Builders of model aircraft and small robots need a metal-gear micro servo that survives the hard landings and jammed linkages that strip plastic teeth. It must replace the common "9 gram" size in airframes and brackets they already own. The brand sells online, one servo to a small parcel. Most returns come from servos that don't fit, sit loosely at the horn, or arrive with a pulled lead. It is a cheap product, priced a little above its plastic-geared rivals. Use is outdoors in dry weather, with dust and grass; it needn't be waterproof.

The maker has moulding, die casting, powder-metal, machining, gear-cutting, grinding, press and heat-treatment shops, a board line, and suppliers of small electrical and mechanical parts.

| Need | Target or limit |
|---|---|
| Volume | 100,000 a year |
| Stall torque | 0.245 N m at 6 V |
| Lasting load | 0.8 kg pull on a 10 mm arm |
| Speed | 60° in 0.10 s at 6 V |
| Travel | 60° each way for pulses of 1 to 2 ms; 90° each way on wider pulses |
| Supply | 4.8 to 6 V, at most 1.2 A |
| Free play at the horn | at most 1.5° |
| Mass with lead | at most 17 g |
| Panel cut-out | 23.4 x 12.5 mm |
| Mounting screws | two, 2 mm, 28 mm apart |
| Output axis | 5.5 mm from the cut-out's middle, on its long centre line, within 0.3 mm |
| Room below / above the mounting face | 22 mm / 15 mm |
| Length over the mounting | at most 36 mm |
| Horn | 21-tooth, 4.9 mm spline, M2.5 screw |
| Lead | at least 150 mm free, for 0.64 mm square pins at 2.54 mm pitch |

The designer's answer:

**What the cut-out leaves for a motor**

The cut-out allows a body of 23 x 12.1 mm, with 0.2 mm free on every side. With 1 mm walls, the inside is 10.1 mm wide. A brushed motor of 8 x 10 x 12 mm fits upright. It turns at 29,500 rpm free on 6 V and stalls at 1.8 mN m. Its 6.1 ohm winding draws 6 / 6.1 = 0.98 A when stalled, inside the supply limit.

The output must turn at 600°/s, or 100 rpm, and stall at 0.245 N m. Five meshes of 1.8, 4.5, 3.45, 3 and 3 give 252:1. At an assumed 65 % efficiency the stall torque is 1.8 x 252 x 0.65 = 295 mN m, and I size the structure for 0.29 N m. At 100 rpm the motor turns at 25,200 rpm, which leaves some torque for drag.

Four meshes would be simpler. The motor stands 5.25 mm from the nearest large gear shaft, so a direct mesh at module 0.2 gives about 10:42 and a total of 131:1. Even without losses that is only 0.235 N m. The fifth mesh, on a small pin of its own, is needed.

**Folding five meshes into 23 mm**

Laid out in a row, the five centre distances add up to 26.7 mm, longer than the case. I stack the large gears on two axes 6.1 mm apart instead. The drive passes back and forth between them as it climbs. Wheels that overlap stand 0.35 mm apart. The largest is 9.7 mm across and clears the side walls by about 0.18 mm.

The output gear and the centre gear share the output axis. The bottom and top gears share a 1.4 mm pin. Motor and position sensor hang under a 1 mm deck, with the gears above and the circuit board flat beneath.

**Three cases, split level**

A case split lengthwise would need only two mouldings, but the joint would run through the output's bearing seat and both seats of the 1.4 mm pin. Level seams at 7.4 and 17.6 mm keep these bores whole. One side of the middle case's mould forms all four deck bores, and one core forms the top case's bearing seat and pin socket. The gear centres therefore don't depend on how two mould halves meet.

All three pieces are injection moulded in PA6-GF30, with half-lapped seams and mostly 0.5° of draft. Four 1.2 x 20 mm screws rise from the base through the middle case and bite about 3 mm into the top case.

**Teeth smaller than a hob can reach**

Each compound gear has its pinion directly on its wheel. A hob would need room to run out there, and our hobs stop at module 0.3 while three meshes are finer. I mould the gears from steel powder, in one piece each, which suits 100,000 a year. A push broach sizes the bores of the motor pinion and the four compound gears. The compound gears are 42CrMo4 at 52 HRC. The output gear is 16MnCr5 with case-hardened teeth, turned and tapped after moulding.

The last mesh settles the tooth width. Its force is 0.29 N m / 4.575 mm = 63 N, so the output wheel is 2.6 mm wide and earlier wheels are thinner. Ten-tooth pinions get a positive profile shift to avoid undercut.

The 1.4 mm pin sees 69 N including the separating force. Over 9.4 mm between its seats that bends it to about 580 MPa, which calls for hardened 100Cr6.

**Holding the output without a second bearing**

A separate lower bearing and an offset sensor would take room that the gears need. I let the potentiometer's 1.8 mm steel shaft stand up through the deck, carry the centre gear and enter the output gear. It is the output's lower support as well as the sensor's drive.

A 5 x 8 x 2 mm ball bearing holds the upper end. A 29 N horn pull at the spline's top and the 69 N tooth force can add up to about 80 N there. A plain plastic bore could bear that pressure, but its wear would show as free play.

An acetal coupling keys shaft and gear together. Crush ribs on its flats remove play from the position reading. Its round mouth and ramp find the flat during blind assembly.

**Travel and what happens at its end**

The potentiometer covers 220°. The controller limits the target to 90° each way, and a lug on the output meets moulded stops at 98°. At 0.29 N m the lug presses with 66 N on about 1.35 mm², or 49 MPa. There is no clutch, so a crash load goes through the teeth.

**A lead that survives being tugged**

Three 1.2 mm cores lie in a slot of the bottom cover. A dovetailed tongue on the middle case closes it to 0.96 mm and squeezes them. A pull then goes into the case before it reaches the solder joints. The lead comes with its receiver plug fitted.

**Assembly from two sides**

1. Press the coupling into the output gear, the pinion onto the motor and the bearing into the top case.
2. Press potentiometer and motor into the middle case from below, then fit and solder the board.
3. Lay in the lead and add the bottom cover. Its two posts back the potentiometer against the deck.
4. Press in both pins from above, drop on the gears in order, add the output and grease the teeth.
5. Lower the top case, drive the screws, run the travel and apply the label.

For service, removing the four screws frees the top case and exposes every gear. The screws form their threads in plastic, so the case will stand only a few openings.

**Check against the brief**

- **Stall torque:** to be tested. I calculate 0.295 N m at 6 V with the assumed 65 % efficiency; the target needs 54 %.
- **Speed:** to be tested. The motor's free speed corresponds to 703°/s before gear drag and run-up, against 600°/s needed.
- **Lasting load:** to be tested. 0.08 N m needs about 0.27 A, which puts 0.44 W of heat into the winding.
- **Travel:** the mechanism meets it, with stops at 98° each way. The match of pulse to angle is set in the controller's program and is to be tested.
- **Supply:** met at stall, 0.98 A at 6 V, but open on a quick reversal. Driven straight back, the motor would briefly draw more: at 600°/s it generates about 5.1 V, and (6 + 5.1) / 6.1 = 1.8 A. So the controller must first brake the motor by shorting it through the bridge's low sides, which takes no motor current from the supply. It may drive the motor back only once the potentiometer shows less than 60°/s at the output. The motor then generates at most 0.51 V, and the peak is (6 + 0.51) / 6.1 = 1.07 A. This control isn't in the model yet. Before release, a test must confirm a peak of at most 1.2 A from the supply, and show the time this adds to a reversal. At 4.8 V the stall torque falls to about 0.236 N m.
- **Free play:** to be tested. Tooth clearances alone add up to about 0.47°; with bearing play I estimate about 1°. The bores may be up to 0.05 mm larger than drawn, and 0.01 mm at the output wheel is 0.13°, so the worst case must be worked out and the bores tightened if it passes 1.5°.
- **Mass:** met, 14.7 g of at most 17 g.
- **Cut-out, screws and axis:** met. The body is 23 x 12.1 mm, the ear holes are 28 mm apart and the axis is 5.45 mm from the middle, within 5.5 ± 0.3 mm.
- **Height and length:** met, 19.1 mm below the mounting face, 13.3 mm above it and 32.2 mm over the ears (limits 22, 15 and 36 mm).
- **Horn and lead:** met. The spline and thread match, and about 175 mm of lead is free, against 150 mm.
- **Volume:** the processes suit 100,000 a year. Cost is not costed, and must be before release.
- **Hard landings, tugged lead and dust:** to be tested. The seams are lapped, not sealed. The crash torque that the teeth stand must be worked out first.
- **Jammed linkages:** open. A stall heats the winding with 5.9 W, so the controller must cut it off in time; that program isn't in the model yet.

The main weak spot is the moulded gear centres. Contact ratio falls below 1 when a pair stands 0.09 mm too far apart, and I expect about 3 servos in a hundred to pass that point at stall. A current check at the end of the line finds tight trains, but not loose ones. That stays open: the moulds must hold the gear centres closer, and the line needs a check for loose trains. Flank pressure in the last mesh is high, an estimated 1,490 MPa at 0.29 N m, so gear life needs an endurance test.

design.py (build123d, millimetres) builds the pieces and their assembly, and ends with product, the parts list, where each made piece names the folder of its shop programs. Its other words: bodies: what moves as one, the first standing still; joins: how the copies of a body hold; joints: a tree, each at 0 in the pose drawn; stops: copies that meet at the end of a range; couples: gears, screws, belts and cables; cables: drawn only; order: each copy with the way it comes from, and how far; show: about six seconds of the product at work; yearly: how many are made in a year; spec: the ratings, loads, sizes and flows of such a product; drives: what moves each axis; tools: tool points with their payload; tolerances: datums, sizes and fits that matter, by piece. Part 1 of 2:

FILE: design.py
from collections import namedtuple
from math import acos, asin, atan2, cos, degrees, hypot, pi, radians, sin, sqrt, tan

from build123d import *


# ---- Case. The three mouldings share one datum: the middle of the base.
LENGTH, WIDTH, HEIGHT = 23, 12.1, 28.8
WALL, CORNER_R, DRAFT = 1.0, 1.2, 0.5
LOWER_SEAM, UPPER_SEAM, ROOF_Z, TURRET_Z = 7.4, 17.6, 23.5, 27.5
EDGE_R, BLEND_R, NECK_R, SEAM_CHAMFER = 0.4, 0.2, 0.6, 0.1
INSIDE_R = 0.3
DRUM_D, LOBE_D, RING_D, BOSS_D, SHAFT_HOLE_D, WEB_W, WEB_H = 11.9, 6.2, 9.9, 2.8, 5.2, 1.8, 0.8
EAR_Z, EAR_T, EAR_SPAN, EAR_TIP_W, EAR_CORNER_R, EAR_EDGE_R = 19.1, 2, 32.2, 11.3, 0.8, 0.3
EAR_PITCH, EAR_HOLE_D, EAR_SLOT_W = 28, 2.1, 1.5  # for 2 mm mounting screws
LABEL_X, LABEL_L, LABEL_W, LABEL_R, LABEL_T, RECESS_DEPTH, LABEL_GAP = 7.3, 5, 9.4, 0.4, 0.1, 0.2, 0.3
NICK_Y, NICK_W = 2.4, 0.5
SCREW_X, SCREW_Y, SCREW_HEAD_D, SCREW_HEAD_H, HEAD_RECESS_R = 10.1, 4.65, 2.4, 0.8, 1.5
SCREW_D, SCREW_L, SCREW_PITCH, SCREW_THREAD_L, SCREW_CLEAR_D, SCREW_PILOT_D = 1.2, 20, 0.4, 6, 1.3, 1.05
SCREW_BOSS_R, LEDGE_R, PILOT_DEPTH, LEDGE_GAP = 1.4, 2.3, 4, 0.15
CROSS_L, CROSS_W, CROSS_DEPTH = 1.5, 0.4, 0.6  # cross recess No. 0
CEILING_Z, DECK_Z, DECK_T = 22.4, 16.1, 1
DRUM_BORE_D, LOBE_BORE_D = 9.95, 4.3
LIP_H, LAP_T, LAP_L, LAP_END_L, LAP_DRAFT, FIT = 0.6, 0.5, 16, 6, 10, 0.05  # the seams' half-laps and their play
RIB_T, FLOOR_RIB_T, FLOOR_RIB_H, FLOOR_RIBS, POCKET_DEPTH = 0.9, 0.6, 0.4, 3, 3
MOTOR_RIB_Y, POT_RIB_PITCH, POT_RAMP_L, FORK_W, WHEEL_GAP = 1.5, 4.4, 3, 2.4, 0.15
POST_Y, POST_NOTCH_W, POST_GAP = 3.7, 1.6, 0.45  # the posts under the potentiometer, and the board's room for them
LEAD_IN, SMALL_LEAD_IN = 0.3, 0.2
CRUSH, CRUSH_RIB_W, BEARING_RIBS = 0.09, 0.4, 8  # ribs grip bearing, motor and potentiometer by this much, whatever the moulding's scatter

# ---- Gear train, 252:1
# The hob stops at module 0.3 and the reamers at 2 mm, so the gears are moulded from steel powder and their bores sized by a push broach
# Long teeth and deep roots keep the contact ratio at 1.37 or more, and over 1 until a pair stands 0.09 too far apart.
Gear = namedtuple("Gear", "module teeth shift tip_d root_d width pressure_angle", defaults=[20])
MOTOR_PINION, FIRST_WHEEL = Gear(0.2, 10, 0.55, 2.57, 1.66, 1), Gear(0.2, 18, -0.28, 3.96, 3.02, 0.6)
FIRST_PINION, BOTTOM_WHEEL = Gear(0.2, 10, 0.55, 2.57, 1.66, 1.4), Gear(0.2, 45, -0.29, 9.36, 8.42, 0.7)
BOTTOM_PINION, CENTRE_WHEEL = Gear(0.25, 11, 0.65, 3.5, 2.38, 1.6), Gear(0.25, 38, -0.75, 9.7, 8.56, 0.9)
CENTRE_PINION, TOP_WHEEL = Gear(0.3, 10, 0.6, 3.88, 2.52, 2), Gear(0.3, 30, -0.25, 9.56, 8.16, 1.3)
TOP_PINION, OUTPUT_WHEEL = Gear(0.3, 10, 0.6, 3.88, 2.52, 3.4), Gear(0.3, 30, -0.25, 9.56, 8.16, 2.6)
MOTOR_SPAN, FIRST_SPAN, MAIN_SPAN = 2.85, 5.55, 6.1  # centre distances: motor to first pin, to gear pin, to output
BACKLASH, ROOT_FILLET = 0.012, 0.3  # off each gear's teeth; in modules
TOOTH_LEAD_IN, TOOTH_TAPER = 0.25, 60  # the pinions' ends are conical: they lead the next wheel in, and only their hubs bear the gear above
FIRST_Z, MOTOR_PINION_Z, WHEEL_SPACING = 16.25, 15.95, 0.35  # two undersides, and the gap between wheels that overlap
END_PLAY = 0.15  # of each stack of gears, and of each pin
RUNNING_PLAY, DECK_PLAY, SEAT_PLAY = 0.02, 0.04, 0.02  # of the bores, of the shaft in the deck, of the pins' upper ends and the motor's boss
GRIP = 0.01  # interference of the pins in the deck, and of the motor's shaft in its pinion
GEAR_PIN_D, GEAR_PIN_L, GEAR_PIN_Z, FIRST_PIN_D, FIRST_PIN_L = 1.4, 13, 14.7, 1, 5
SHAFT_BOSS_D, PIN_BOSS_D, THRUST_PAD_D, TOP_HUB_D = 4, 3.2, 2.2, 2.4
GATE_R, GATE_DIMPLE_D, GATE_DIMPLE_DEPTH = 3, 1.3, 0.1  # the large wheels' gates are sunk, so that their scars clear the wheel below
BREAK = 0.1  # chamfer on small steel edges

# ---- Output. The spline takes the 21-tooth, 4.9 mm micro servo horn and its M2.5 screw.
SPLINE = Gear(0.22, 21, 0, 4.9, 4.3, 3.4, 45)
SPLINE_TOP, SPLINE_CHAMFER = 32.4, 0.3
HORN_THREAD_D, HORN_THREAD_PITCH, HORN_THREAD_L, HORN_CORE_D = 2.5, 0.45, 4, 2.05
BEARING_BORE, BEARING_D, BEARING_W, BEARING_Z, INNER_RING_D, OUTER_RING_BORE = 5, 8, 2, 26, 5.8, 6.9  # MR85
JOURNAL_D, JOURNAL_L, NECK_D, HUB_D = 4.97, 2.25, 4.91, 5.7  # the journal slides in the bearing, also once hardened and plated
LUG_REACH, LUG_ANGLE, STOP_ANGLE = 4.82, 20, 45  # and the arcs that the lug and each stop take up
COUPLING_D, COUPLING_FLAT, COUPLING_L, COUPLING_MOUTH_L, COUPLING_RAMP_L = 3.4, 1.4, 4, 1.2, 0.9  # flats are measured from the axis
COUPLING_RIB_W, COUPLING_RIB_PITCH, COUPLING_RIBS, COUPLING_GRIP = 0.2, 0.9, 8, 0.08  # the inner ribs, and how many there are outside
WORKING_TRAVEL, TRAVEL, STOP_TRAVEL = 60, 90, 98  # each way: for pulses of 1 to 2 ms, the controller's limit, and the stops
HORN_R = 10  # the arm on which the load is rated

# ---- Motor, potentiometer and board
MOTOR_X, MOTOR_D, MOTOR_FLATS, MOTOR_L, MOTOR_CAP_H = 5.9, 10, 8, 12, 2
MOTOR_BOSS_D, MOTOR_BOSS_H, MOTOR_SHAFT_D, MOTOR_SHAFT_FLAT, ARMATURE_D, ARMATURE_L = 3, 0.7, 1, 0.3, 6.6, 7.5
MOTOR_BUSH_GAP = 0.1
MOTOR_TAB_Y, MOTOR_TAB_W, TAB_T, TAB_SLOT_L, TAB_SLOT_W, TAIL = 3.4, 1.2, 0.25, 1.7, 0.6, 0.7
POT_W, POT_H, POT_CORNER, POT_COLLAR_D, POT_COLLAR_H, POT_WIPER_D = 9, 3.2, 2, 3, 0.5, 7
SHAFT_D, SHAFT_L, SHAFT_FLAT, SHAFT_FLAT_L, SHAFT_CHAMFER = 1.8, 11.5, 0.6, 4.5, 0.4
POT_LEG_X, POT_LEG_PITCH, POT_LEG_W, POT_SHOULDER_W, POT_HOLE_D = 5.2, 1.5, 0.5, 1.1, 0.8
BOARD_L, BOARD_W, BOARD_T, BOARD_NOTCH_R, BOARD_HOLE_D = 20.2, 9.5, 0.8, 1.6, 3.3
PAD_X, PAD_PITCH, PAD_HOLE_D = -8.3, 1.5, 0.7

# ---- Lead and plug. The plug mates with a receiver's 0.64 mm square pins at 2.54 mm pitch.
WIRE_D, LEAD_SLOT_W, LEAD_PINCH, DOVETAIL = 1.2, 3.8, 0.12, 0.5  # the case pinches the lead from both sides
PLUG_L, PLUG_W, PLUG_T, PLUG_PITCH, PLUG_CHAMFER, PLUG_CHANNEL, PLUG_MOUTH = 14, 7.9, 2.6, 2.54, 0.6, 1.7, 1
CONTACT_L, CONTACT_W, CONTACT_BORE, PLUG_NOSE, LATCH_X, LATCH_L = 11, 1.6, 0.7, 0.8, 4, 3
BEND_R, COIL_R, COIL_Y, COIL_TURNS, COIL_PITCH, PLUG_X, PLUG_Y = 5, 6.7, 17, 3, 3.7, -1.5, 8

# ---- Tolerances of the gear train's fits: under and over the sizes as drawn
SEAT_BAND, PIN_SOCKET_BAND, BEARING_BAND = [-0.035, 0.035], [-SEAT_PLAY, 0.05], [-0.045, 0.045]  # moulded
BORE_BAND, PINION_BAND = [-0.01, 0.03], [-0.01, 0]  # broached: the large gears' bores once hardened, and the motor pinion's

# ---- Places worked out from the sizes
ON_BASE, HANGING = (Align.CENTER, Align.CENTER, Align.MIN), (Align.CENTER, Align.CENTER, Align.MAX)
SLOPE = tan(radians(DRAFT))
OUTPUT_X = -(LENGTH - WIDTH) / 2
DECK_UNDER = DECK_Z - DECK_T
WAIST_Z = (LOWER_SEAM + UPPER_SEAM) / 2
BOARD_Z = DECK_UNDER - MOTOR_L - BOARD_T
LEAD_Z = BOARD_Z - WIRE_D / 2
POT_UNDER = DECK_UNDER - POT_H
MESHES = [(MOTOR_PINION, FIRST_WHEEL), (FIRST_PINION, BOTTOM_WHEEL), (BOTTOM_PINION, CENTRE_WHEEL), (CENTRE_PINION, TOP_WHEEL), (TOP_PINION, OUTPUT_WHEEL)]
BOTTOM_Z = FIRST_Z + FIRST_WHEEL.width + WHEEL_SPACING
CENTRE_Z = BOTTOM_Z + BOTTOM_WHEEL.width + WHEEL_SPACING
TOP_Z = CENTRE_Z + CENTRE_WHEEL.width + WHEEL_SPACING
OUTPUT_Z = TOP_Z + TOP_WHEEL.width + WHEEL_SPACING
HUB_H = BEARING_Z - END_PLAY - OUTPUT_Z
STOP_Z = OUTPUT_Z + OUTPUT_WHEEL.width + END_PLAY + BREAK
PIN_X = OUTPUT_X + MAIN_SPAN
FIRST_ANGLE = acos((FIRST_SPAN ** 2 + (MOTOR_X - PIN_X) ** 2 - MOTOR_SPAN ** 2) / (2 * FIRST_SPAN * (MOTOR_X - PIN_X)))
OUTPUT_AT, PIN_AT, MOTOR_AT = (OUTPUT_X, 0), (PIN_X, 0), (MOTOR_X, 0)
FIRST_AT = (PIN_X + FIRST_SPAN * cos(FIRST_ANGLE), FIRST_SPAN * sin(FIRST_ANGLE))
SHAFTS_AT = [MOTOR_AT, FIRST_AT, PIN_AT, OUTPUT_AT, PIN_AT, OUTPUT_AT]
FIRST_TOP = FIRST_Z + FIRST_WHEEL.width + FIRST_PINION.width
SCREWS_AT = [(i * SCREW_X, j * SCREW_Y) for i in (-1, 1) for j in (-1, 1)]
PLUG_AT = Location(Plane((PLUG_X, PLUG_Y - PLUG_T / 2, PLUG_W / 2), x_dir=(-1, 0, 0), z_dir=(0, 1, 0)))


def level(z):
    return Plane.XY.offset(z)


def drafted(plan, amount, angle=DRAFT):
    """Extrudes a level sketch up or down, with walls that lean in by the mould's draft."""
    with BuildPart(mode=Mode.PRIVATE) as prism:
        for face in plan.sketch.faces():
            with BuildPart() as one:
                extrude(face, amount=amount, dir=(0, 0, 1))
                walls = one.faces() - one.faces().filter_by(Axis.Z)
                draft(walls, level(face.center().Z), angle if amount > 0 else -angle)
    return prism.part


def edges_at(part, z):
    """The edges that lie flat at height z."""
    return part.edges().filter_by(lambda e: all(abs(e.position_at(t).Z - z) < 1e-4 for t in (0, 0.5, 1)))


def pocket(plan, depth):
    """A drafted hollow whose floor has rounded corners."""
    with BuildPart(mode=Mode.PRIVATE) as hollow:
        add(drafted(plan, depth))
        fillet(edges_at(hollow, plan.sketch.face().center().Z + depth), INSIDE_R - FIT)
    return hollow.part


def case_outline(inset=0.0):
    with BuildSketch(mode=Mode.PRIVATE) as outline:
        RectangleRounded(LENGTH - 2 * inset, WIDTH - 2 * inset, max(CORNER_R - inset, INSIDE_R))
    return outline.sketch


def room_outline(inset, boss_r):
    """The inside of the case, less the four screw bosses."""
    with BuildSketch(mode=Mode.PRIVATE) as outline:
        Rectangle(LENGTH - 2 * inset, WIDTH - 2 * inset)
        with Locations(*SCREWS_AT):
            Circle(boss_r, mode=Mode.SUBTRACT)
        fillet(outline.vertices(), INSIDE_R)
    return outline.sketch


def twin_outline(output_d, pin_d):
    """Two discs, about the output and the gear pin, with a rounded neck."""
    with BuildSketch(mode=Mode.PRIVATE) as outline:
        with Locations(OUTPUT_AT):
            Circle(output_d / 2)
        with Locations(PIN_AT):
            Circle(pin_d / 2)
        fillet(outline.vertices().filter_by(lambda v: abs(v.Y) > 0.1), NECK_R)
    return outline.sketch


def motor_outline(play=0.0):
    with BuildSketch(mode=Mode.PRIVATE) as outline:
        Circle(MOTOR_D / 2 + play)
        Rectangle(MOTOR_FLATS + 2 * play, 2 * MOTOR_D, mode=Mode.INTERSECT)
    return outline.sketch


def d_outline(d, flat, play=0.0):
    """A round with one flat, on +x."""
    with BuildSketch(mode=Mode.PRIVATE) as outline:
        Circle((d + play) / 2)
        with Locations((flat + play / 2, 0)):
            Rectangle(d, d, align=(Align.MIN, Align.CENTER), mode=Mode.SUBTRACT)
    return outline.sketch


def spot(r, angle):
    return (r * cos(angle), r * sin(angle))


def sector(r, middle, angle):
    """A slice of a disc, about the direction middle."""
    start, end = radians(middle - angle / 2), radians(middle + angle / 2)
    with BuildSketch(mode=Mode.PRIVATE) as outline:
        with BuildLine():
            Polyline(spot(r, start), (0, 0), spot(r, end))
            ThreePointArc(spot(r, start), spot(r, radians(middle)), spot(r, end))
        make_face()
    return outline.sketch


def tooth_outline(gear, root_fillet=ROOT_FILLET):
    """Involute teeth with rounded roots, the first one on +x. Under the base circle the flanks are radial."""
    alpha, pitch = radians(gear.pressure_angle), 2 * pi / gear.teeth
    base, root, tip = gear.module * gear.teeth / 2 * cos(alpha), gear.root_d / 2, gear.tip_d / 2
    thickness = gear.module * (pi / 2 + 2 * gear.shift * tan(alpha)) - BACKLASH

    def half(r):
        roll = acos(min(base / r, 1))
        return thickness / (gear.module * gear.teeth) + tan(alpha) - alpha - tan(roll) + roll

    # The fillet meets the flank at the radius foot, and the root circle at the angle toe.
    blend = root_fillet * gear.module
    centre = root + blend
    if centre > hypot(base, blend):
        foot, toe = hypot(base, sqrt(centre ** 2 - base ** 2) - blend), half(centre) + blend / base
    else:
        foot, toe = sqrt(centre ** 2 - blend ** 2), half(base) + asin(blend / centre)
    start = max(foot, base)
    radii = [start + (tip - start) * t for t in (0, 0.15, 0.4, 0.7, 1)]
    with BuildSketch(mode=Mode.PRIVATE) as outline:
        with BuildLine():
            for a in (k * pitch for k in range(gear.teeth)):
                for side in (-1, 1):
                    Spline([spot(r, a + side * half(r)) for r in radii])
                    if start > foot:
                        Line(spot(foot, a + side * half(foot)), spot(start, a + side * half(start)))
                    if blend:
                        RadiusArc(spot(root, a + side * toe), spot(foot, a + side * half(foot)), -side * blend)
                ThreePointArc(spot(tip, a - half(tip)), spot(tip, a), spot(tip, a + half(tip)))
                ThreePointArc(spot(root, a + toe), spot(root, a + pitch / 2), spot(root, a + pitch - toe))
        make_face()
    return outline.sketch


def socket(at, z, d, depth, end_d=None, lead_in=LEAD_IN):
    """A round seat with a lead-in at z; it goes up if depth is positive, and tapers to end_d if that is given."""
    lead = lead_in if depth > 0 else -lead_in
    with BuildPart(mode=Mode.PRIVATE) as seat:
        with BuildSketch(Plane.XZ):
            Polygon((0, z), (d / 2 + lead_in, z), (d / 2, z + lead), ((end_d or d) / 2, z + depth), (0, z + depth), align=None)
        revolve(axis=Axis.Z)
    return Pos(*at) * seat.part


def bearing_seat():
    """The bearing crushes the ribs in its bore."""
    with BuildPart(mode=Mode.PRIVATE) as seat:
        with BuildSketch(level(BEARING_Z)):
            with Locations(OUTPUT_AT):
                Circle((BEARING_D + FIT) / 2)
                with PolarLocations(BEARING_D / 2, BEARING_RIBS):
                    Rectangle(2 * CRUSH, CRUSH_RIB_W, mode=Mode.SUBTRACT)
        extrude(amount=BEARING_W)
        add(socket(OUTPUT_AT, BEARING_Z, BEARING_D - CRUSH, BEARING_W))
    return seat.part


# ---- Case


def ears():
    root_x, root_y = LENGTH / 2 - CORNER_R - WALL / 2, WIDTH / 2 - 0.03
    with BuildPart(mode=Mode.PRIVATE) as ear:
        with BuildSketch(level(EAR_Z), mode=Mode.PRIVATE) as plan:
            Polygon((root_x, -root_y), (EAR_SPAN / 2, -EAR_TIP_W / 2), (EAR_SPAN / 2, EAR_TIP_W / 2), (root_x, root_y), align=None)
            fillet(plan.vertices().group_by(Axis.X)[-1], EAR_CORNER_R)
            with Locations((EAR_PITCH / 2, 0)):
                Circle(EAR_HOLE_D / 2, mode=Mode.SUBTRACT)
                Rectangle(EAR_SPAN, EAR_SLOT_W, align=(Align.MIN, Align.CENTER), mode=Mode.SUBTRACT)
        add(drafted(plan, EAR_T))
        fillet(edges_at(ear, EAR_Z + EAR_T).sort_by(Axis.X)[1:], EAR_EDGE_R)
        mirror(about=Plane.YZ)
    return ear.part


def turret():
    """Drum and lobe, with a blend at their foot that runs out at the roof's rounded edge."""
    foot = ROOF_Z - EDGE_R
    with BuildPart(mode=Mode.PRIVATE) as part:
        with BuildSketch(level(foot), mode=Mode.PRIVATE) as plan:
            add(twin_outline(DRUM_D, LOBE_D))
        tower = drafted(plan, TURRET_Z - foot)
        add(tower)
        with Locations((0, 0, foot)):
            Box(2 * LENGTH, 2 * WIDTH, EDGE_R, align=ON_BASE)
        fillet(part.faces().filter_by(Axis.Z).sort_by(Axis.Z)[1].inner_wires()[0].edges(), BLEND_R)
        with BuildSketch(level(foot)):
            add(case_outline(EDGE_R + 0.05))
        extrude(amount=HEIGHT, mode=Mode.INTERSECT)
        add(tower)
        fillet(edges_at(part, TURRET_Z), EDGE_R)
    return part.part


def crown(at, d):
    """A round step on the turret, with a rounded top and a blended foot."""
    with BuildPart(mode=Mode.PRIVATE) as part:
        with BuildSketch(Plane.XZ) as profile:
            brim = d / 2 + BLEND_R + 0.05
            Polygon((0, TURRET_Z - WALL), (brim, TURRET_Z - WALL), (brim, TURRET_Z), (d / 2, TURRET_Z), (d / 2 - (HEIGHT - TURRET_Z) * 2 * SLOPE, HEIGHT), (0, HEIGHT), align=None)
            corners = profile.vertices().filter_by(lambda v: abs(v.X - d / 2) < 0.1).sort_by(Axis.Y)
            fillet(corners[0], BLEND_R)
            fillet(profile.vertices().group_by(Axis.Y)[-1].sort_by(Axis.X)[-1], EAR_EDGE_R)
        revolve(axis=Axis.Z)
    return Pos(*at) * part.part


def first_pin_fork():
    """Holds the first pin's upper end and keeps its gear down. It is open toward the top wheel, where no load bears"""
    foot, pin_top = FIRST_TOP + END_PLAY, DECK_UNDER + FIRST_PIN_L + END_PLAY
    with BuildPart(mode=Mode.PRIVATE) as fork:
        with BuildSketch(level(foot), mode=Mode.PRIVATE) as plan:
            with Locations(FIRST_AT):
                Circle(FORK_W / 2)
                Rectangle(RIB_T, (WIDTH - WALL) / 2 - FIRST_AT[1], align=(Align.CENTER, Align.MIN))
            with Locations(PIN_AT):
                Circle(TOP_WHEEL.tip_d / 2 + WHEEL_GAP, mode=Mode.SUBTRACT)
        add(drafted(plan, CEILING_Z - foot, -DRAFT))
        add(socket(FIRST_AT, foot, FIRST_PIN_D + SEAT_PLAY, pin_top - foot, lead_in=SMALL_LEAD_IN), mode=Mode.SUBTRACT)
        with Locations(Location((*FIRST_AT, foot), degrees(FIRST_ANGLE))):
            Box(FORK_W, FIRST_PIN_D + SEAT_PLAY, pin_top - foot, align=(Align.MAX, Align.CENTER, Align.MIN), mode=Mode.SUBTRACT)
    return fork.part


def web():
    """The low, rounded web between ring and boss."""
    with BuildPart(mode=Mode.PRIVATE) as part:
        with BuildSketch(level(TURRET_Z), mode=Mode.PRIVATE) as plan:
            with Locations((PIN_X - BOSS_D / 2, 0)):
                Rectangle(BOSS_D, WEB_W)
        add(drafted(plan, WEB_H, 10))
        fillet(edges_at(part, TURRET_Z + WEB_H).filter_by(Axis.X), EAR_EDGE_R)
    return part.part


def stops():
    """Two arcs on the drum's wall, which the output's lug meets only past the controller's limit. The bearing passes between them"""
    middle = 180 - STOP_TRAVEL - (LUG_ANGLE + STOP_ANGLE) / 2
    with BuildPart(mode=Mode.PRIVATE) as part:
        with BuildSketch(level(STOP_Z)):
            with Locations(OUTPUT_AT):
                for side in (-1, 1):
                    add(sector((DRUM_BORE_D + WALL) / 2, side * middle, STOP_ANGLE))
        extrude(amount=BEARING_Z + LEAD_IN - STOP_Z)
        add(socket(OUTPUT_AT, STOP_Z, BEARING_D + FIT, BEARING_D, lead_in=SMALL_LEAD_IN), mode=Mode.SUBTRACT)
    return part.part


def laps(play, lead_end=True):
    """A seam's half-lap, along both sides and ends."""
    end = LENGTH / 2 - (WALL - LAP_T - play)
    with BuildSketch(mode=Mode.PRIVATE) as outline:
        Rectangle(LAP_L + 2 * play, WIDTH - 2 * (WALL - LAP_T - play))
        with Locations((end, 0)):
            Rectangle(2 * end if lead_end else end, LAP_END_L + 2 * play, align=(Align.MAX, Align.CENTER))
    return outline.sketch


def make_top_case():
    with BuildPart() as part:
        with BuildSketch(level(EAR_Z), mode=Mode.PRIVATE) as parting:
            add(case_outline())
        add(drafted(parting, ROOF_Z - EAR_Z))
        add(drafted(parting, UPPER_SEAM - EAR_Z))
        fillet(edges_at(part, ROOF_Z), EDGE_R)
        add(ears())
        add(turret())
        add(crown(OUTPUT_AT, RING_D))
        add(crown(PIN_AT, BOSS_D))
        add(web())
        with BuildSketch(level(ROOF_Z), mode=Mode.PRIVATE) as plan:  # recess for the label
            with Locations((LABEL_X, 0)):
                RectangleRounded(LABEL_L + 2 * LABEL_GAP, LABEL_W + 2 * LABEL_GAP, LABEL_R + LABEL_GAP)
        add(drafted(plan, -RECESS_DEPTH, 30), mode=Mode.SUBTRACT)
        with BuildSketch(level(UPPER_SEAM), mode=Mode.PRIVATE) as plan:  # gear room
            add(room_outline(WALL, SCREW_BOSS_R))
        add(pocket(plan, CEILING_Z - UPPER_SEAM), mode=Mode.SUBTRACT)
        with BuildSketch(level(CEILING_Z - INSIDE_R), mode=Mode.PRIVATE) as plan:
            add(twin_outline(DRUM_BORE_D, LOBE_BORE_D))
        add(drafted(plan, BEARING_Z - CEILING_Z + INSIDE_R), mode=Mode.SUBTRACT)
        with BuildSketch(level(UPPER_SEAM)):  # rebate for the middle case's lap
            add(laps(FIT))
        extrude(amount=LIP_H + 2 * FIT, mode=Mode.SUBTRACT)
        add(first_pin_fork())
        add(bearing_seat(), mode=Mode.SUBTRACT)
        add(stops())
        with Locations((*OUTPUT_AT, BEARING_Z + BEARING_W)):  # the shoulder bears on the outer ring only
            Cylinder(OUTER_RING_BORE / 2, 2 * BREAK, mode=Mode.SUBTRACT)
            Cylinder(SHAFT_HOLE_D / 2, 4 * WALL, mode=Mode.SUBTRACT)
        add(socket(PIN_AT, BEARING_Z, GEAR_PIN_D + SEAT_PLAY, GEAR_PIN_Z + GEAR_PIN_L + END_PLAY - BEARING_Z), mode=Mode.SUBTRACT)
        for at in SCREWS_AT:
            add(socket(at, UPPER_SEAM, SCREW_PILOT_D, PILOT_DEPTH, SCREW_PILOT_D - 2 * SLOPE * PILOT_DEPTH, SMALL_LEAD_IN), mode=Mode.SUBTRACT)
    return part.part


def tongue_outline(play):
    """Dovetailed, so that a pull on the lead goes into the cover's wall."""
    outer, inner = LEAD_SLOT_W / 2 + play, LEAD_SLOT_W / 2 + DOVETAIL + play
    with BuildSketch(mode=Mode.PRIVATE) as outline:
        Polygon((-WALL / 2, -outer), (WALL / 2, -inner), (WALL / 2, inner), (-WALL / 2, outer), align=None)
    return outline.sketch


def pot_ribs():
    """Four crush ribs, with ramps, that grip the potentiometer and keep it from turning"""
    face, back = (POT_W - CRUSH) / 2, (WIDTH - WALL) / 2
    with BuildPart(mode=Mode.PRIVATE) as ribs:
        with BuildSketch(*[Plane.YZ.offset(OUTPUT_X + side * POT_RIB_PITCH / 2) for side in (-1, 1)]):
            Polygon((face, DECK_UNDER), (face, POT_UNDER), (back, POT_UNDER - POT_RAMP_L), (back, DECK_UNDER), align=None)
        extrude(amount=CRUSH_RIB_W / 2, both=True)
        mirror(about=Plane.XZ)
    return ribs.part


def deck_boss(at, d, top):
    """A gear stands on it"""
    with BuildSketch(level(DECK_Z), mode=Mode.PRIVATE) as plan:
        with Locations(at):
            Circle(d / 2)
    return drafted(plan, top - DECK_Z, 2)


def deck_bosses():
    with BuildPart(mode=Mode.PRIVATE) as bosses:
        add(deck_boss(OUTPUT_AT, SHAFT_BOSS_D, CENTRE_Z))
        with Locations((*PIN_AT, BOTTOM_Z - WHEEL_SPACING)):  # cut back round the bottom wheel
            Cylinder(BOTTOM_WHEEL.tip_d / 2 + WHEEL_GAP, CENTRE_Z - DECK_Z, align=ON_BASE, mode=Mode.SUBTRACT)
        add(deck_boss(PIN_AT, PIN_BOSS_D, BOTTOM_Z))
        add(deck_boss(FIRST_AT, THRUST_PAD_D, FIRST_Z))
    return bosses.part


def make_middle_case():
    with BuildPart() as part:
        with BuildSketch(level(LOWER_SEAM), mode=Mode.PRIVATE) as plan:
            add(case_outline())
        add(drafted(plan, UPPER_SEAM - LOWER_SEAM))
        chamfer(edges_at(part, LOWER_SEAM) + edges_at(part, UPPER_SEAM), SEAM_CHAMFER)
        with BuildSketch(level(UPPER_SEAM), mode=Mode.PRIVATE) as plan:  # half-lap that locates the top case
            add(laps(0))
        add(drafted(plan, LIP_H, LAP_DRAFT))
        with BuildSketch(level(UPPER_SEAM + LIP_H), mode=Mode.PRIVATE) as plan:  # gear deck
            add(room_outline(WALL, SCREW_BOSS_R))
        add(pocket(plan, DECK_Z - UPPER_SEAM - LIP_H), mode=Mode.SUBTRACT)
        with BuildSketch(level(LOWER_SEAM), mode=Mode.PRIVATE) as plan:  # room for motor and potentiometer
            add(room_outline(WALL, SCREW_BOSS_R))
        add(pocket(plan, DECK_UNDER - LOWER_SEAM), mode=Mode.SUBTRACT)
        with BuildSketch(level(DECK_UNDER), mode=Mode.PRIVATE) as plan:  # ribs of the motor's pocket
            with Locations((MOTOR_X - (MOTOR_FLATS + RIB_T) / 2, 0)):
                Rectangle(RIB_T, WIDTH - WALL)
            with Locations(*[(MOTOR_X + MOTOR_FLATS / 2, y) for y in (-MOTOR_RIB_Y, MOTOR_RIB_Y)]):
                Rectangle(WALL, RIB_T, align=(Align.MIN, Align.CENTER))
        add(drafted(plan, -POCKET_DEPTH))
        with BuildSketch(level(DECK_UNDER), mode=Mode.PRIVATE) as plan:  # foot of the gear pin's seat
            with Locations(PIN_AT):
                Circle((GEAR_PIN_D + WALL) / 2)
        add(drafted(plan, GEAR_PIN_Z - RIB_T - DECK_UNDER))
        add(pot_ribs())
        with BuildSketch(level(LOWER_SEAM), mode=Mode.PRIVATE) as plan:
            with Locations(MOTOR_AT):
                add(motor_outline(FIT + (DECK_UNDER - LOWER_SEAM) * SLOPE))
        add(drafted(plan, DECK_UNDER - LOWER_SEAM), mode=Mode.SUBTRACT)
        with BuildSketch(level(DECK_UNDER)):  # ribs that grip the motor on all four sides
            with Locations(MOTOR_AT):
                Rectangle(CRUSH_RIB_W, MOTOR_D + WALL)
                with GridLocations(0, 2 * MOTOR_RIB_Y, 1, 2):
                    Rectangle(MOTOR_FLATS + RIB_T, CRUSH_RIB_W)
                add(motor_outline(-CRUSH / 2), mode=Mode.SUBTRACT)
        extrude(amount=-POCKET_DEPTH)
        with BuildSketch(level(LOWER_SEAM)):  # rebate for the cover's lap
            add(laps(FIT, lead_end=False))
        extrude(amount=LIP_H + 2 * FIT, mode=Mode.SUBTRACT)
        with Locations(*[(LENGTH / 2, y, LOWER_SEAM) for y in (-NICK_Y, NICK_Y)]):
            Box(2 * WALL, NICK_W, 2 * NICK_W, mode=Mode.SUBTRACT)
        with BuildSketch(level(LOWER_SEAM), mode=Mode.PRIVATE) as plan:  # tongue that closes the lead's slot and grips the lead
            with Locations((-(LENGTH - WALL) / 2, 0)):
                add(tongue_outline(0))
        add(drafted(plan, LEAD_Z + WIRE_D / 2 - LEAD_PINCH - LOWER_SEAM))
        add(deck_bosses())
        add(socket(OUTPUT_AT, DECK_UNDER, POT_COLLAR_D + 2 * FIT, POT_COLLAR_H), mode=Mode.SUBTRACT)
        add(socket(OUTPUT_AT, DECK_UNDER + POT_COLLAR_H, SHAFT_D + DECK_PLAY, CENTRE_Z - DECK_UNDER), mode=Mode.SUBTRACT)  # the output's lower bearing
        add(socket(PIN_AT, BOTTOM_Z, GEAR_PIN_D - GRIP, GEAR_PIN_Z - BOTTOM_Z), mode=Mode.SUBTRACT)
        add(socket(FIRST_AT, FIRST_Z, FIRST_PIN_D - GRIP, DECK_UNDER - FIRST_Z, lead_in=SMALL_LEAD_IN), mode=Mode.SUBTRACT)  # this pin stands on the motor
        add(socket(MOTOR_AT, DECK_UNDER, MOTOR_BOSS_D + SEAT_PLAY, DECK_T), mode=Mode.SUBTRACT)
        mouth_r, reach = SCREW_CLEAR_D / 2 + SLOPE * (UPPER_SEAM - WAIST_Z), UPPER_SEAM - WAIST_Z
        with Locations(*[(*at, WAIST_Z) for at in SCREWS_AT]):  # screw holes, drafted from both ends
            Cone(SCREW_CLEAR_D / 2, mouth_r, reach, align=ON_BASE, mode=Mode.SUBTRACT)
            Cone(mouth_r, SCREW_CLEAR_D / 2, reach, align=HANGING, mode=Mode.SUBTRACT)
    return part.part


def lead_slot():
    """Slot for the lead in the cover's end wall"""
    with BuildSketch(level(LOWER_SEAM), mode=Mode.PRIVATE) as plan:
        with Locations((-(LENGTH - WALL) / 2, 0)):
            add(tongue_outline(FIT))
            Rectangle(2 * WALL, LEAD_SLOT_W + 2 * FIT, align=(Align.MAX, Align.CENTER))
        with Locations((WALL - LENGTH / 2, 0)):
            Rectangle(WALL, LEAD_SLOT_W + 2 * (DOVETAIL + FIT), align=(Align.MIN, Align.CENTER))
    return drafted(plan, LEAD_Z - WIRE_D / 2 + LEAD_PINCH - LOWER_SEAM)


def pot_posts():
    """Two posts rise past the board and hold the potentiometer up against the deck; their narrow tips crush as the screws draw up"""
    top, back = POT_UNDER + CRUSH / 2, WIDTH / 2 - WALL - 2 * FIT
    with BuildPart(mode=Mode.PRIVATE) as posts:
        with BuildSketch(level(LOWER_SEAM), mode=Mode.PRIVATE) as plan:
            with Locations((OUTPUT_X, POST_Y)):
                Rectangle(RIB_T, back - POST_Y, align=(Align.CENTER, Align.MIN))
        add(drafted(plan, top - LOWER_SEAM))
        chamfer(edges_at(posts, top), SMALL_LEAD_IN)
        with BuildSketch(level(LOWER_SEAM), mode=Mode.PRIVATE) as plan:  # under the seam each is a rib on the wall
            with Locations((OUTPUT_X, POST_Y)):
                Rectangle(RIB_T, (WIDTH - WALL) / 2 - POST_Y, align=(Align.CENTER, Align.MIN))
        add(drafted(plan, WALL - LOWER_SEAM, -DRAFT))
        mirror(about=Plane.XZ)
    return posts.part


def make_bottom_cover():
    ledge = BOARD_Z - LEDGE_GAP
    with BuildPart() as part:
        with BuildSketch(level(LOWER_SEAM), mode=Mode.PRIVATE) as plan:
            add(case_outline())
        add(drafted(plan, -LOWER_SEAM))
        fillet(edges_at(part, 0), BLEND_R)
        with BuildSketch(mode=Mode.PRIVATE) as plan:  # recesses for the screw heads, open at the corners
            with Locations(*[(x + x / SCREW_X * HEAD_RECESS_R, y + y / SCREW_Y * HEAD_RECESS_R) for x, y in SCREWS_AT]):
                RectangleRounded(4 * HEAD_RECESS_R, 4 * HEAD_RECESS_R, HEAD_RECESS_R)
        add(drafted(plan, SCREW_HEAD_H, 2), mode=Mode.SUBTRACT)
        with BuildSketch(level(LOWER_SEAM)):  # half-lap
            add(laps(0, lead_end=False))
            add(room_outline(WALL, SCREW_BOSS_R), mode=Mode.SUBTRACT)
        extrude(amount=LIP_H)
        with BuildSketch(level(LOWER_SEAM), mode=Mode.PRIVATE) as plan:  # room for the board; four corner ledges keep it and the motor from sliding down
            add(room_outline(WALL, SCREW_BOSS_R))
        add(drafted(plan, ledge - LOWER_SEAM), mode=Mode.SUBTRACT)
        with BuildSketch(level(ledge), mode=Mode.PRIVATE) as plan:
            add(room_outline(WALL + (LOWER_SEAM - ledge) * SLOPE, LEDGE_R))
        add(pocket(plan, WALL - ledge), mode=Mode.SUBTRACT)
        with BuildSketch(level(LOWER_SEAM + LIP_H), mode=Mode.PRIVATE) as plan:  # room for the motor's round sides
            with Locations(MOTOR_AT):
                add(motor_outline(3 * FIT))
        add(drafted(plan, ledge - LOWER_SEAM - LIP_H), mode=Mode.SUBTRACT)
        with BuildSketch(level(WALL), mode=Mode.PRIVATE) as plan:  # floor ribs
            with GridLocations(abs(OUTPUT_X), 0, FLOOR_RIBS, 1):
                Rectangle(FLOOR_RIB_T, WIDTH - WALL)
        add(drafted(plan, FLOOR_RIB_H, 2))
        add(pot_posts())
        add(lead_slot(), mode=Mode.SUBTRACT)
        for at in SCREWS_AT:
            add(socket(at, SCREW_HEAD_H, SCREW_CLEAR_D, LOWER_SEAM, SCREW_CLEAR_D + 2 * SLOPE * LOWER_SEAM, SMALL_LEAD_IN), mode=Mode.SUBTRACT)
    return part.part


def make_label():
    with BuildPart() as part:
        with BuildSketch():
            RectangleRounded(LABEL_L, LABEL_W, LABEL_R)
        extrude(amount=LABEL_T)
    return part.part


# ---- Gears, coupling and pins


def pinion_blank(pinion, lead_in):
    """A pinion on z = 0, with a conical end."""
    tip = pinion.tip_d / 2
    with BuildPart(mode=Mode.PRIVATE) as part:
        with BuildSketch():
            add(tooth_outline(pinion))
        extrude(amount=pinion.width)
        end, rise = tip - lead_in * tan(radians(TOOTH_TAPER)), tan(radians(TOOTH_TAPER))
        with Locations((0, 0, pinion.width)):
            Cone(end + pinion.width * rise, end, pinion.width, align=HANGING, mode=Mode.INTERSECT)
    return part.part


def gate_dimple():
    return Pos(GATE_R, 0) * Cone(GATE_DIMPLE_D / 2, GATE_DIMPLE_D / 2 - GATE_DIMPLE_DEPTH, GATE_DIMPLE_DEPTH, align=ON_BASE, mode=Mode.PRIVATE)


def compound_gear(wheel, pinion, axle_d, hub_top=None, lead_in=LEAD_IN):
    """A wheel with its pinion on top, running greased on its axle; z = 0 is the wheel's underside."""
    with BuildPart() as part:
        with BuildSketch():
            add(tooth_outline(wheel))
        extrude(amount=wheel.width)
        with Locations((0, 0, wheel.width)):
            add(pinion_blank(pinion, TOOTH_LEAD_IN))
        if hub_top:
            Cylinder(TOP_HUB_D / 2, hub_top, align=ON_BASE)
        if wheel.root_d > 2 * GATE_R:
            add(gate_dimple(), mode=Mode.SUBTRACT)
        add(socket((0, 0), 0, axle_d + RUNNING_PLAY, hub_top or wheel.width + pinion.width, lead_in=lead_in), mode=Mode.SUBTRACT)
    return part.part


def make_motor_pinion():
    """Pressed down to the shoulder of the shaft's flat, which drives it."""
    with BuildPart() as part:
        add(pinion_blank(MOTOR_PINION, BREAK))
        with BuildSketch():
            add(d_outline(MOTOR_SHAFT_D, MOTOR_SHAFT_FLAT, -GRIP))
        extrude(amount=MOTOR_PINION.width, mode=Mode.SUBTRACT)
        chamfer(part.faces().sort_by(Axis.Z)[0].inner_wires()[0].edges().filter_by(GeomType.CIRCLE), BREAK)
    return part.part


def make_first_gear():
    return compound_gear(FIRST_WHEEL, FIRST_PINION, FIRST_PIN_D, lead_in=SMALL_LEAD_IN)


def make_bottom_gear():
    return compound_gear(BOTTOM_WHEEL, BOTTOM_PINION, GEAR_PIN_D)


def make_centre_gear():
    return compound_gear(CENTRE_WHEEL, CENTRE_PINION, SHAFT_D)


def make_top_gear():
    """Its plain hub lets the output gear find the shaft's flat before the teeth meet."""
    return compound_gear(TOP_WHEEL, TOP_PINION, GEAR_PIN_D, hub_top=BEARING_Z - END_PLAY - TOP_Z)


def make_output_gear():
    """Wheel, hub with the stop lug, bearing journal and spline; z = 0 is the wheel's underside."""
    shoulder, top = HUB_H, SPLINE_TOP - OUTPUT_Z
    with BuildPart() as part:
        with BuildSketch(level(top)):
            add(tooth_outline(SPLINE, root_fillet=0))
        extrude(amount=-SPLINE.width)
        with Locations((0, 0, top)):  # lead-in for the horn
            Cone(SPLINE.tip_d / 2 - SPLINE_CHAMFER + SPLINE.width, SPLINE.tip_d / 2 - SPLINE_CHAMFER, SPLINE.width, align=HANGING, mode=Mode.INTERSECT)
        with BuildSketch(Plane.XZ):
            Polygon((0, 0), (HUB_D / 2, 0), (HUB_D / 2, shoulder), (JOURNAL_D / 2, shoulder), (JOURNAL_D / 2, shoulder + JOURNAL_L),
                    (NECK_D / 2, shoulder + JOURNAL_L + LEAD_IN), (NECK_D / 2, top - SPLINE.width), (0, top - SPLINE.width), align=None)
        revolve(axis=Axis.Z)
        with BuildSketch():
            add(tooth_outline(OUTPUT_WHEEL))
        extrude(amount=OUTPUT_WHEEL.width)
        with BuildSketch(level(OUTPUT_WHEEL.width)):  # stop lug
            add(sector(LUG_REACH, 180, LUG_ANGLE))
        extrude(amount=shoulder - BREAK - OUTPUT_WHEEL.width)
        Hole(HORN_CORE_D / 2)
        add(socket((0, 0), top, HORN_THREAD_D, -HORN_THREAD_L, lead_in=SMALL_LEAD_IN), mode=Mode.SUBTRACT)
        with BuildSketch():  # cored socket for the coupling
            add(d_outline(COUPLING_D, COUPLING_FLAT))
        extrude(amount=COUPLING_L, mode=Mode.SUBTRACT)
        Cone(COUPLING_D / 2 + LEAD_IN, COUPLING_FLAT - BREAK, COUPLING_D / 2 + LEAD_IN - COUPLING_FLAT + BREAK, align=ON_BASE, mode=Mode.SUBTRACT)
        add(gate_dimple(), mode=Mode.SUBTRACT)
    return part.part


def make_coupling():
    """An acetal bush between the output gear and the potentiometer's shaft; its lower face is the gear's thrust washer.
    Crush ribs inside and outside take all play out of both flats, which fit one way only"""
    mouth_r, ramp_r, ramp_end = (SHAFT_D + RUNNING_PLAY) / 2, SHAFT_FLAT - BREAK, COUPLING_MOUTH_L + COUPLING_RAMP_L
    with BuildPart() as part:
        with BuildSketch():  # the ribs on the shaft
            with GridLocations(0, COUPLING_RIB_PITCH, 1, 2):
                Rectangle(SHAFT_D, COUPLING_RIB_W)
            add(d_outline(SHAFT_D, SHAFT_FLAT, -COUPLING_GRIP), mode=Mode.SUBTRACT)
        with BuildSketch():  # the ribs in the socket
            with PolarLocations(COUPLING_D / 2, COUPLING_RIBS, start_angle=180 / COUPLING_RIBS):
                Rectangle(WALL, CRUSH_RIB_W)
            add(d_outline(COUPLING_D, COUPLING_FLAT, COUPLING_GRIP), mode=Mode.INTERSECT)
        with BuildSketch():  # the wall
            add(d_outline(COUPLING_D, COUPLING_FLAT, -RUNNING_PLAY))
            add(d_outline(SHAFT_D, SHAFT_FLAT, RUNNING_PLAY), mode=Mode.SUBTRACT)
        extrude(amount=COUPLING_L)
        with Locations((0, 0, COUPLING_L)):  # lead-in for the gear's socket
            Cone(COUPLING_D / 2 - LEAD_IN + COUPLING_L, COUPLING_D / 2 - LEAD_IN, COUPLING_L, align=HANGING, mode=Mode.INTERSECT)
        with BuildSketch(Plane.XZ):  # a round mouth finds the shaft, then a ramp turns its flat into line
            Polygon((0, 0), (mouth_r + LEAD_IN, 0), (mouth_r, LEAD_IN), (mouth_r, COUPLING_MOUTH_L), (ramp_r, ramp_end), (0, ramp_end), align=None)
        revolve(axis=Axis.Z, mode=Mode.SUBTRACT)
    return part.part


def dowel(d, length):
    """Pressed into the deck; the gears and the top case go on over its pointed end."""
    with BuildPart() as part:
        Cylinder(d / 2, length, align=ON_BASE)
        chamfer(edges_at(part, 0), BREAK)
        chamfer(edges_at(part, length), LEAD_IN)
    return part.part


def make_gear_pin():
    return dowel(GEAR_PIN_D, GEAR_PIN_L)


def make_first_pin():
    return dowel(FIRST_PIN_D, FIRST_PIN_L)


# ---- Bought parts


def make_case_screw():
    with BuildPart() as part:
        Cylinder(SCREW_HEAD_D / 2, SCREW_HEAD_H, align=ON_BASE)
        fillet(edges_at(part, SCREW_HEAD_H), EDGE_R)
        Cylinder(SCREW_D / 2, SCREW_L, align=HANGING)
        chamfer(edges_at(part, -SCREW_L), SMALL_LEAD_IN)
        with BuildSketch(level(SCREW_HEAD_H), mode=Mode.PRIVATE) as plan:
            with PolarLocations(0, 2, angular_range=180):
                Rectangle(CROSS_L, CROSS_W)
        add(drafted(plan, -CROSS_DEPTH, 10), mode=Mode.SUBTRACT)
    return part.part


def bearing_ring(bore_d, outside_d):
    with BuildPart() as part:
        Cylinder(outside_d / 2, BEARING_W, align=ON_BASE)
        Hole(bore_d / 2)
        chamfer(part.edges().filter_by(GeomType.CIRCLE).filter_by(lambda e: round(2 * e.radius, 2) in (BEARING_BORE, BEARING_D)), BREAK)
    return part.part


def make_bearing_inner():
    return bearing_ring(BEARING_BORE, INNER_RING_D)


def make_bearing_outer():
    return bearing_ring(INNER_RING_D + 2 * FIT, BEARING_D)


def make_motor_can():
    """Steel can with its magnets; z = 0 is the front face."""
    with BuildPart() as part:
        with BuildSketch():
            add(motor_outline())
        extrude(amount=MOTOR_CAP_H - MOTOR_L)
        fillet(edges_at(part, 0), EDGE_R)
        Cylinder(MOTOR_BOSS_D / 2, MOTOR_BOSS_H, align=ON_BASE)
        with Locations((0, 0, -WALL)):
            Cylinder(ARMATURE_D / 2 + 0.2, MOTOR_L, align=HANGING, mode=Mode.SUBTRACT)
        Hole((MOTOR_SHAFT_D + RUNNING_PLAY) / 2)
    return part.part


def make_motor_cap():
    """End cap with the brushes, the rear bush and two solder tabs."""
    with BuildPart() as part:
        with BuildSketch(level(-MOTOR_L)):
            add(motor_outline())
        extrude(amount=MOTOR_CAP_H)
        with Locations((0, 0, -MOTOR_L)):
            Cylinder(MOTOR_BOSS_D / 2, MOTOR_BOSS_H, align=HANGING)
            with GridLocations(0, 2 * MOTOR_TAB_Y, 1, 2):
                Box(MOTOR_TAB_W, TAB_T, BOARD_T + TAIL, align=HANGING)
            Cylinder((MOTOR_SHAFT_D + RUNNING_PLAY) / 2, MOTOR_CAP_H, align=ON_BASE, mode=Mode.SUBTRACT)
    return part.part


def make_motor_rotor():
    shoulder = MOTOR_PINION_Z - DECK_UNDER
    with BuildPart() as part:
        with Locations((0, 0, -MOTOR_L)):
            Cylinder(MOTOR_SHAFT_D / 2, MOTOR_L + shoulder, align=ON_BASE)
        with BuildSketch(level(shoulder)):
            add(d_outline(MOTOR_SHAFT_D, MOTOR_SHAFT_FLAT))
        extrude(amount=MOTOR_PINION.width)
        chamfer(edges_at(part, shoulder + MOTOR_PINION.width), BREAK)
        with Locations((0, 0, -WALL - MOTOR_BUSH_GAP)):
            Cylinder(ARMATURE_D / 2, ARMATURE_L, align=HANGING)
    return part.part


def make_pot_body():
    """Housing with its track and three pointed legs, whose shoulders the board meets; z = 0 is the face that bears on the deck."""
    root, shoulder, tip = WALL - POT_H, BOARD_Z + BOARD_T - DECK_UNDER, BOARD_Z - TAIL - DECK_UNDER
    with BuildPart() as part:
        with BuildSketch() as plan:
            Rectangle(POT_W, POT_W)
            chamfer(plan.vertices().group_by(Axis.X)[0], POT_CORNER)
        extrude(amount=-POT_H)
        chamfer(edges_at(part, 0), LEAD_IN)
        Cylinder(POT_COLLAR_D / 2, POT_COLLAR_H, align=ON_BASE)
        Hole((SHAFT_D + FIT) / 2)
        with Locations((0, 0, -POT_H / 2)):
            Cylinder(POT_WIPER_D / 2 + FIT, WALL + 2 * FIT, mode=Mode.SUBTRACT)
        with BuildSketch(Plane.YZ.offset(POT_LEG_X)) as legs:
            with Locations(*[(k * POT_LEG_PITCH, root) for k in (-1, 0, 1)]):
                Rectangle(POT_SHOULDER_W, root - shoulder, align=(Align.CENTER, Align.MAX))
                Rectangle(POT_LEG_W, root - tip, align=(Align.CENTER, Align.MAX))
            chamfer(legs.vertices().group_by(Axis.Y)[0], SMALL_LEAD_IN)
        extrude(amount=TAB_T / 2, both=True)
        with Locations(*[(POT_LEG_X, k * POT_LEG_PITCH, root) for k in (-1, 0, 1)]):
            Box(WALL, POT_SHOULDER_W, TAB_T, align=(Align.MAX, Align.CENTER, Align.MAX))
    return part.part

def make_pot_rotor():
    """Wiper and steel shaft. The shaft stands up through the deck, is the centre gear's axle, and keys into the output gear."""
    with BuildPart() as part:
        with Locations((0, 0, -POT_H)):
            Cylinder(SHAFT_D / 2, POT_H + SHAFT_L, align=ON_BASE)
        chamfer(edges_at(part, SHAFT_L), SHAFT_CHAMFER)
        with Locations((SHAFT_FLAT, 0, SHAFT_L)):
            Box(SHAFT_D, SHAFT_D, SHAFT_FLAT_L, align=(Align.MIN, Align.CENTER, Align.MAX), mode=Mode.SUBTRACT)
        with Locations((0, 0, -POT_H / 2)):
            Cylinder(POT_WIPER_D / 2, WALL)
    return part.part


def make_plug_housing():
    """The wires enter at x = 0."""
    with BuildPart() as part:
        with BuildSketch(Plane.YZ) as section:
            Rectangle(PLUG_W, PLUG_T, align=(Align.CENTER, Align.MIN))
            chamfer(section.vertices().group_by(Axis.Y)[0], PLUG_CHAMFER)  # these key the plug
        extrude(amount=PLUG_L)
        with Locations(*[(0, k * PLUG_PITCH, PLUG_T / 2) for k in (-1, 0, 1)]):
            Box(PLUG_L - PLUG_NOSE, PLUG_CHANNEL, PLUG_CHANNEL, align=(Align.MIN, Align.CENTER, Align.CENTER), mode=Mode.SUBTRACT)
            Box(PLUG_L, PLUG_MOUTH, PLUG_MOUTH, align=(Align.MIN, Align.CENTER, Align.CENTER), mode=Mode.SUBTRACT)
            with Locations((PLUG_L - LATCH_X, 0, 0)):
                Box(LATCH_L, CONTACT_W, PLUG_T, align=ON_BASE, mode=Mode.SUBTRACT)
    return part.part


def make_plug_contact():
    with BuildPart() as part:
        Box(CONTACT_L, CONTACT_W, CONTACT_W, align=(Align.MAX, Align.CENTER, Align.CENTER))
        Box(CONTACT_L / 2, CONTACT_BORE, CONTACT_BORE, align=(Align.MAX, Align.CENTER, Align.CENTER), mode=Mode.SUBTRACT)
        with Locations((PLUG_NOSE - LATCH_X - LATCH_L / 2, 0, CONTACT_W / 2)):  # latch
            Box(LATCH_L / 3, CONTACT_BORE, EDGE_R, align=(Align.MIN, Align.CENTER, Align.MIN))
    return part.part


# ---- Board


def board_outline():
    with BuildSketch(mode=Mode.PRIVATE) as outline:
        Rectangle(BOARD_L, BOARD_W)
        with Locations(*SCREWS_AT):
            Circle(BOARD_NOTCH_R, mode=Mode.SUBTRACT)
        with Locations(MOTOR_AT):
            Circle(BOARD_HOLE_D / 2, mode=Mode.SUBTRACT)
        with Locations(*[(OUTPUT_X, side * BOARD_W / 2) for side in (-1, 1)]):  # the cover's posts pass here
            SlotOverall(BOARD_W - 2 * (POST_Y - POST_GAP), POST_NOTCH_W, rotation=90, mode=Mode.SUBTRACT)
    return outline.sketch


def make_board():
    with BuildPart() as part:
        with BuildSketch():
            add(board_outline())
            with Locations(*[(MOTOR_X, y) for y in (-MOTOR_TAB_Y, MOTOR_TAB_Y)]):
                SlotOverall(TAB_SLOT_L, TAB_SLOT_W, mode=Mode.SUBTRACT)
            with Locations(*[(OUTPUT_X + POT_LEG_X, k * POT_LEG_PITCH) for k in (-1, 0, 1)]):
                Circle(POT_HOLE_D / 2, mode=Mode.SUBTRACT)
            with Locations(*[(PAD_X, k * PAD_PITCH) for k in (-1, 0, 1)]):
                Circle(PAD_HOLE_D / 2, mode=Mode.SUBTRACT)
        extrude(amount=BOARD_T)
    return part.part


def in_mesh(stage):
    """The angle at which that stage's pinion stands with its teeth in the gaps of its wheel."""
    if stage == len(MESHES):
        return 0
    (pinion, wheel), at, wheel_at = MESHES[stage], SHAFTS_AT[stage], SHAFTS_AT[stage + 1]
    line = degrees(atan2(wheel_at[1] - at[1], wheel_at[0] - at[0]))
    return (line + (180 + wheel.teeth * (line + 180 - in_mesh(stage + 1))) / pinion.teeth) % (360 / pinion.teeth)


def core(k):
    """The way of one core of the 180 mm lead: from its pad, round a coil, to its contact."""
    exit_x, rest = -LENGTH / 2 - 0.2, WIRE_D / 2
    coil_x = exit_x - BEND_R
    tail_x = coil_x + COIL_TURNS * COIL_PITCH + 2 * BEND_R
    # the middle of the ribbon, its heading, and the step from core to core
    way = [((PAD_X, 0, LEAD_Z), (-1, 0, 0), (0, PAD_PITCH, 0)), ((exit_x, 0, LEAD_Z), (-1, 0, 0), (0, WIRE_D, 0)), ((coil_x, BEND_R, LEAD_Z), (0, 1, 0), (WIRE_D, 0, 0))]
    for a in (step * pi / 4 for step in range(8 * COIL_TURNS + 1)):
        way.append(((coil_x + COIL_PITCH * a / (2 * pi), COIL_Y + COIL_R * sin(a), rest + COIL_R * (1 - cos(a))), (COIL_PITCH / (2 * pi * COIL_R), cos(a), sin(a)), (WIRE_D, 0, 0)))
    way += [((tail_x - BEND_R, COIL_Y + BEND_R, PLUG_W / 5), (1, 0, 0.15), (0, -WIRE_D * cos(pi / 6), WIRE_D * sin(pi / 6))),
            ((tail_x, COIL_Y, PLUG_W / 3), (0, -1, 0.15), (-WIRE_D * cos(pi / 3), 0, WIRE_D * sin(pi / 3))),
            ((tail_x, PLUG_Y + BEND_R, PLUG_W / 2.3), (0, -1, 0.15), (0, 0, (WIRE_D + PLUG_PITCH) / 2)),
            ((PLUG_X + 0.9, PLUG_Y, PLUG_W / 2), (-1, 0, 0), (0, 0, PLUG_PITCH)),
            ((PLUG_X - PLUG_L + PLUG_NOSE + CONTACT_L, PLUG_Y, PLUG_W / 2), (-1, 0, 0), (0, 0, PLUG_PITCH))]
    return [["case", list(Vector(at) + Vector(step) * k), list(heading)] for at, heading, step in way]


if __name__ == "__main__":
    screw, contact = make_case_screw(), make_plug_contact()
    assembly = Compound(children=[
        Location() * make_middle_case(),  # Middle case-1
        Location() * make_top_case(),  # Top case-1
        Location() * make_bottom_cover(),  # Bottom cover-1
        Location((LABEL_X, 0, ROOF_Z - RECESS_DEPTH)) * make_label(),  # Label-1
        *[Location((x, y, SCREW_HEAD_H), (180, 0, 0)) * screw for x, y in SCREWS_AT],  # Case screw
        Location((*OUTPUT_AT, OUTPUT_Z)) * make_output_gear(),  # Output gear-1
        Location((*OUTPUT_AT, OUTPUT_Z)) * make_coupling(),  # Coupling-1
        Location((*OUTPUT_AT, BEARING_Z)) * make_bearing_inner(),  # Bearing inner-1
        Location((*OUTPUT_AT, BEARING_Z)) * make_bearing_outer(),  # Bearing outer-1
        Location((*PIN_AT, GEAR_PIN_Z)) * make_gear_pin(),  # Gear pin-1
        Location((*FIRST_AT, DECK_UNDER)) * make_first_pin(),  # First pin-1
        Location((*PIN_AT, TOP_Z), (0, 0, in_mesh(4))) * make_top_gear(),  # Top gear-1
        Location((*OUTPUT_AT, CENTRE_Z), (0, 0, in_mesh(3))) * make_centre_gear(),  # Centre gear-1
        Location((*PIN_AT, BOTTOM_Z), (0, 0, in_mesh(2))) * make_bottom_gear(),  # Bottom gear-1
        Location((*FIRST_AT, FIRST_Z), (0, 0, in_mesh(1))) * make_first_gear(),  # First gear-1
        Location((*MOTOR_AT, MOTOR_PINION_Z), (0, 0, in_mesh(0))) * make_motor_pinion(),  # Motor pinion-1
        Location((*MOTOR_AT, DECK_UNDER)) * make_motor_can(),  # Motor can-1
        Location((*MOTOR_AT, DECK_UNDER)) * make_motor_cap(),  # Motor cap-1
        Location((*MOTOR_AT, DECK_UNDER), (0, 0, in_mesh(0))) * make_motor_rotor(),  # Motor rotor-1
        Location((*OUTPUT_AT, DECK_UNDER)) * make_pot_body(),  # Potentiometer body-1
        Location((*OUTPUT_AT, DECK_UNDER)) * make_pot_rotor(),  # Potentiometer rotor-1
        Location((0, 0, BOARD_Z)) * make_board(),  # Board-1
        PLUG_AT * make_plug_housing(),  # Plug housing-1
        *[PLUG_AT * Location((PLUG_L - PLUG_NOSE, k * PLUG_PITCH, PLUG_T / 2)) * contact for k in (-1, 0, 1)],  # Plug contact
    ])

MOTOR_OHMS = 6.1
MOTOR = f"brushed DC motor M10, 8 x 10 x 12, 1 mm shaft with a flat, 6 V, 29500 rpm, {MOTOR_OHMS} ohm, stall 1.8 mN m"
POTENTIOMETER = "servo potentiometer 9 mm, 5k linear, 220 deg, 1.8 mm steel shaft with a flat"
BEARING = "ball bearing MR85, 5 x 8 x 2"
PLUG = "servo lead with receiver plug, 3 crimp contacts at 2.54 mm, 6 V DC 3 A"
UP, DOWN = [0, 0, 1], [0, 0, -1]


def spindle(name, at, z):
    return {"name": name, "type": "hinge", "on": "case", "moves": name, "at": [*at, z], "axis": UP}


def mesh(stage, follows, drive, between):
    return {"follows": follows, "drive": drive, "ratio": -MESHES[stage][1].teeth / MESHES[stage][0].teeth, "between": between}


def band(limits, z, at=(0, 0)):
    return {"at": [*at, z], "size": limits}


product = {
    "name": "Metal-gear micro servo GS-D9025MG",
    "yearly": 100000,
    "pieces": {
        "Top case": {"folder": "top_case", "material": "PA6-GF30", "finish": "#101012 gloss plastic"},
        "Middle case": {"folder": "middle_case", "material": "PA6-GF30", "finish": "#1c1c1e plastic"},
        "Bottom cover": {"folder": "bottom_cover", "material": "PA6-GF30", "finish": "#1c1c1e plastic"},
        "Label": {"folder": "label", "material": "PET", "finish": "#18181a plastic"},
        "Output gear": {"folder": "output_gear", "material": "case-hardening steel 16MnCr5", "finish": "nickel",
                        "threads": [{"male": False, "d": HORN_THREAD_D, "pitch": HORN_THREAD_PITCH, "from": [0, 0, SPLINE_TOP - OUTPUT_Z], "to": [0, 0, SPLINE_TOP - OUTPUT_Z - HORN_THREAD_L]}]},
        "Coupling": {"folder": "coupling", "material": "acetal (POM)", "finish": "white plastic"},
        "Top gear": {"folder": "top_gear", "material": "alloy steel 42CrMo4", "finish": "steel"},
        "Centre gear": {"folder": "centre_gear", "material": "alloy steel 42CrMo4", "finish": "steel"},
        "Bottom gear": {"folder": "bottom_gear", "material": "alloy steel 42CrMo4", "finish": "steel"},
        "First gear": {"folder": "first_gear", "material": "alloy steel 42CrMo4", "finish": "steel"},
        "Motor pinion": {"folder": "motor_pinion", "material": "alloy steel 42CrMo4", "finish": "steel"},
        "Gear pin": {"folder": "gear_pin", "material": "bearing steel 100Cr6", "finish": "steel"},
        "First pin": {"folder": "first_pin", "material": "bearing steel 100Cr6", "finish": "steel"},
        "Board": {"folder": "board", "material": "FR4", "finish": "green"},
        "Case screw": {"bought": "pan-head tapping screw for plastics 1.2 x 20, cross recess, nickel plated", "material": "steel", "finish": "nickel",
                       "threads": [{"male": True, "d": SCREW_D, "pitch": -SCREW_PITCH, "from": [0, 0, SCREW_THREAD_L - SCREW_L], "to": [0, 0, -SCREW_L]}]},
        "Bearing inner": {"bought": BEARING, "material": "bearing steel 100Cr6", "finish": "steel", "grams": 0.1},
        "Bearing outer": {"bought": BEARING, "material": "bearing steel 100Cr6", "finish": "steel", "grams": 0.2},
        "Motor can": {"bought": MOTOR, "material": "steel", "finish": "zinc steel", "grams": 2.1},
        "Motor cap": {"bought": MOTOR, "material": "PA6", "finish": "black plastic", "grams": 0.2},
        "Motor rotor": {"bought": MOTOR, "material": "steel", "finish": "copper", "grams": 1.0},
        "Potentiometer body": {"bought": POTENTIOMETER, "material": "PBT-GF30", "finish": "green plastic", "grams": 0.35},
        "Potentiometer rotor": {"bought": POTENTIOMETER, "material": "stainless steel 420", "finish": "steel", "grams": 0.33},
        "Plug housing": {"bought": PLUG, "material": "PA6", "finish": "black plastic", "grams": 0.2},
        "Plug contact": {"bought": PLUG, "material": "phosphor bronze", "finish": "gold", "grams": 0.06},
    },
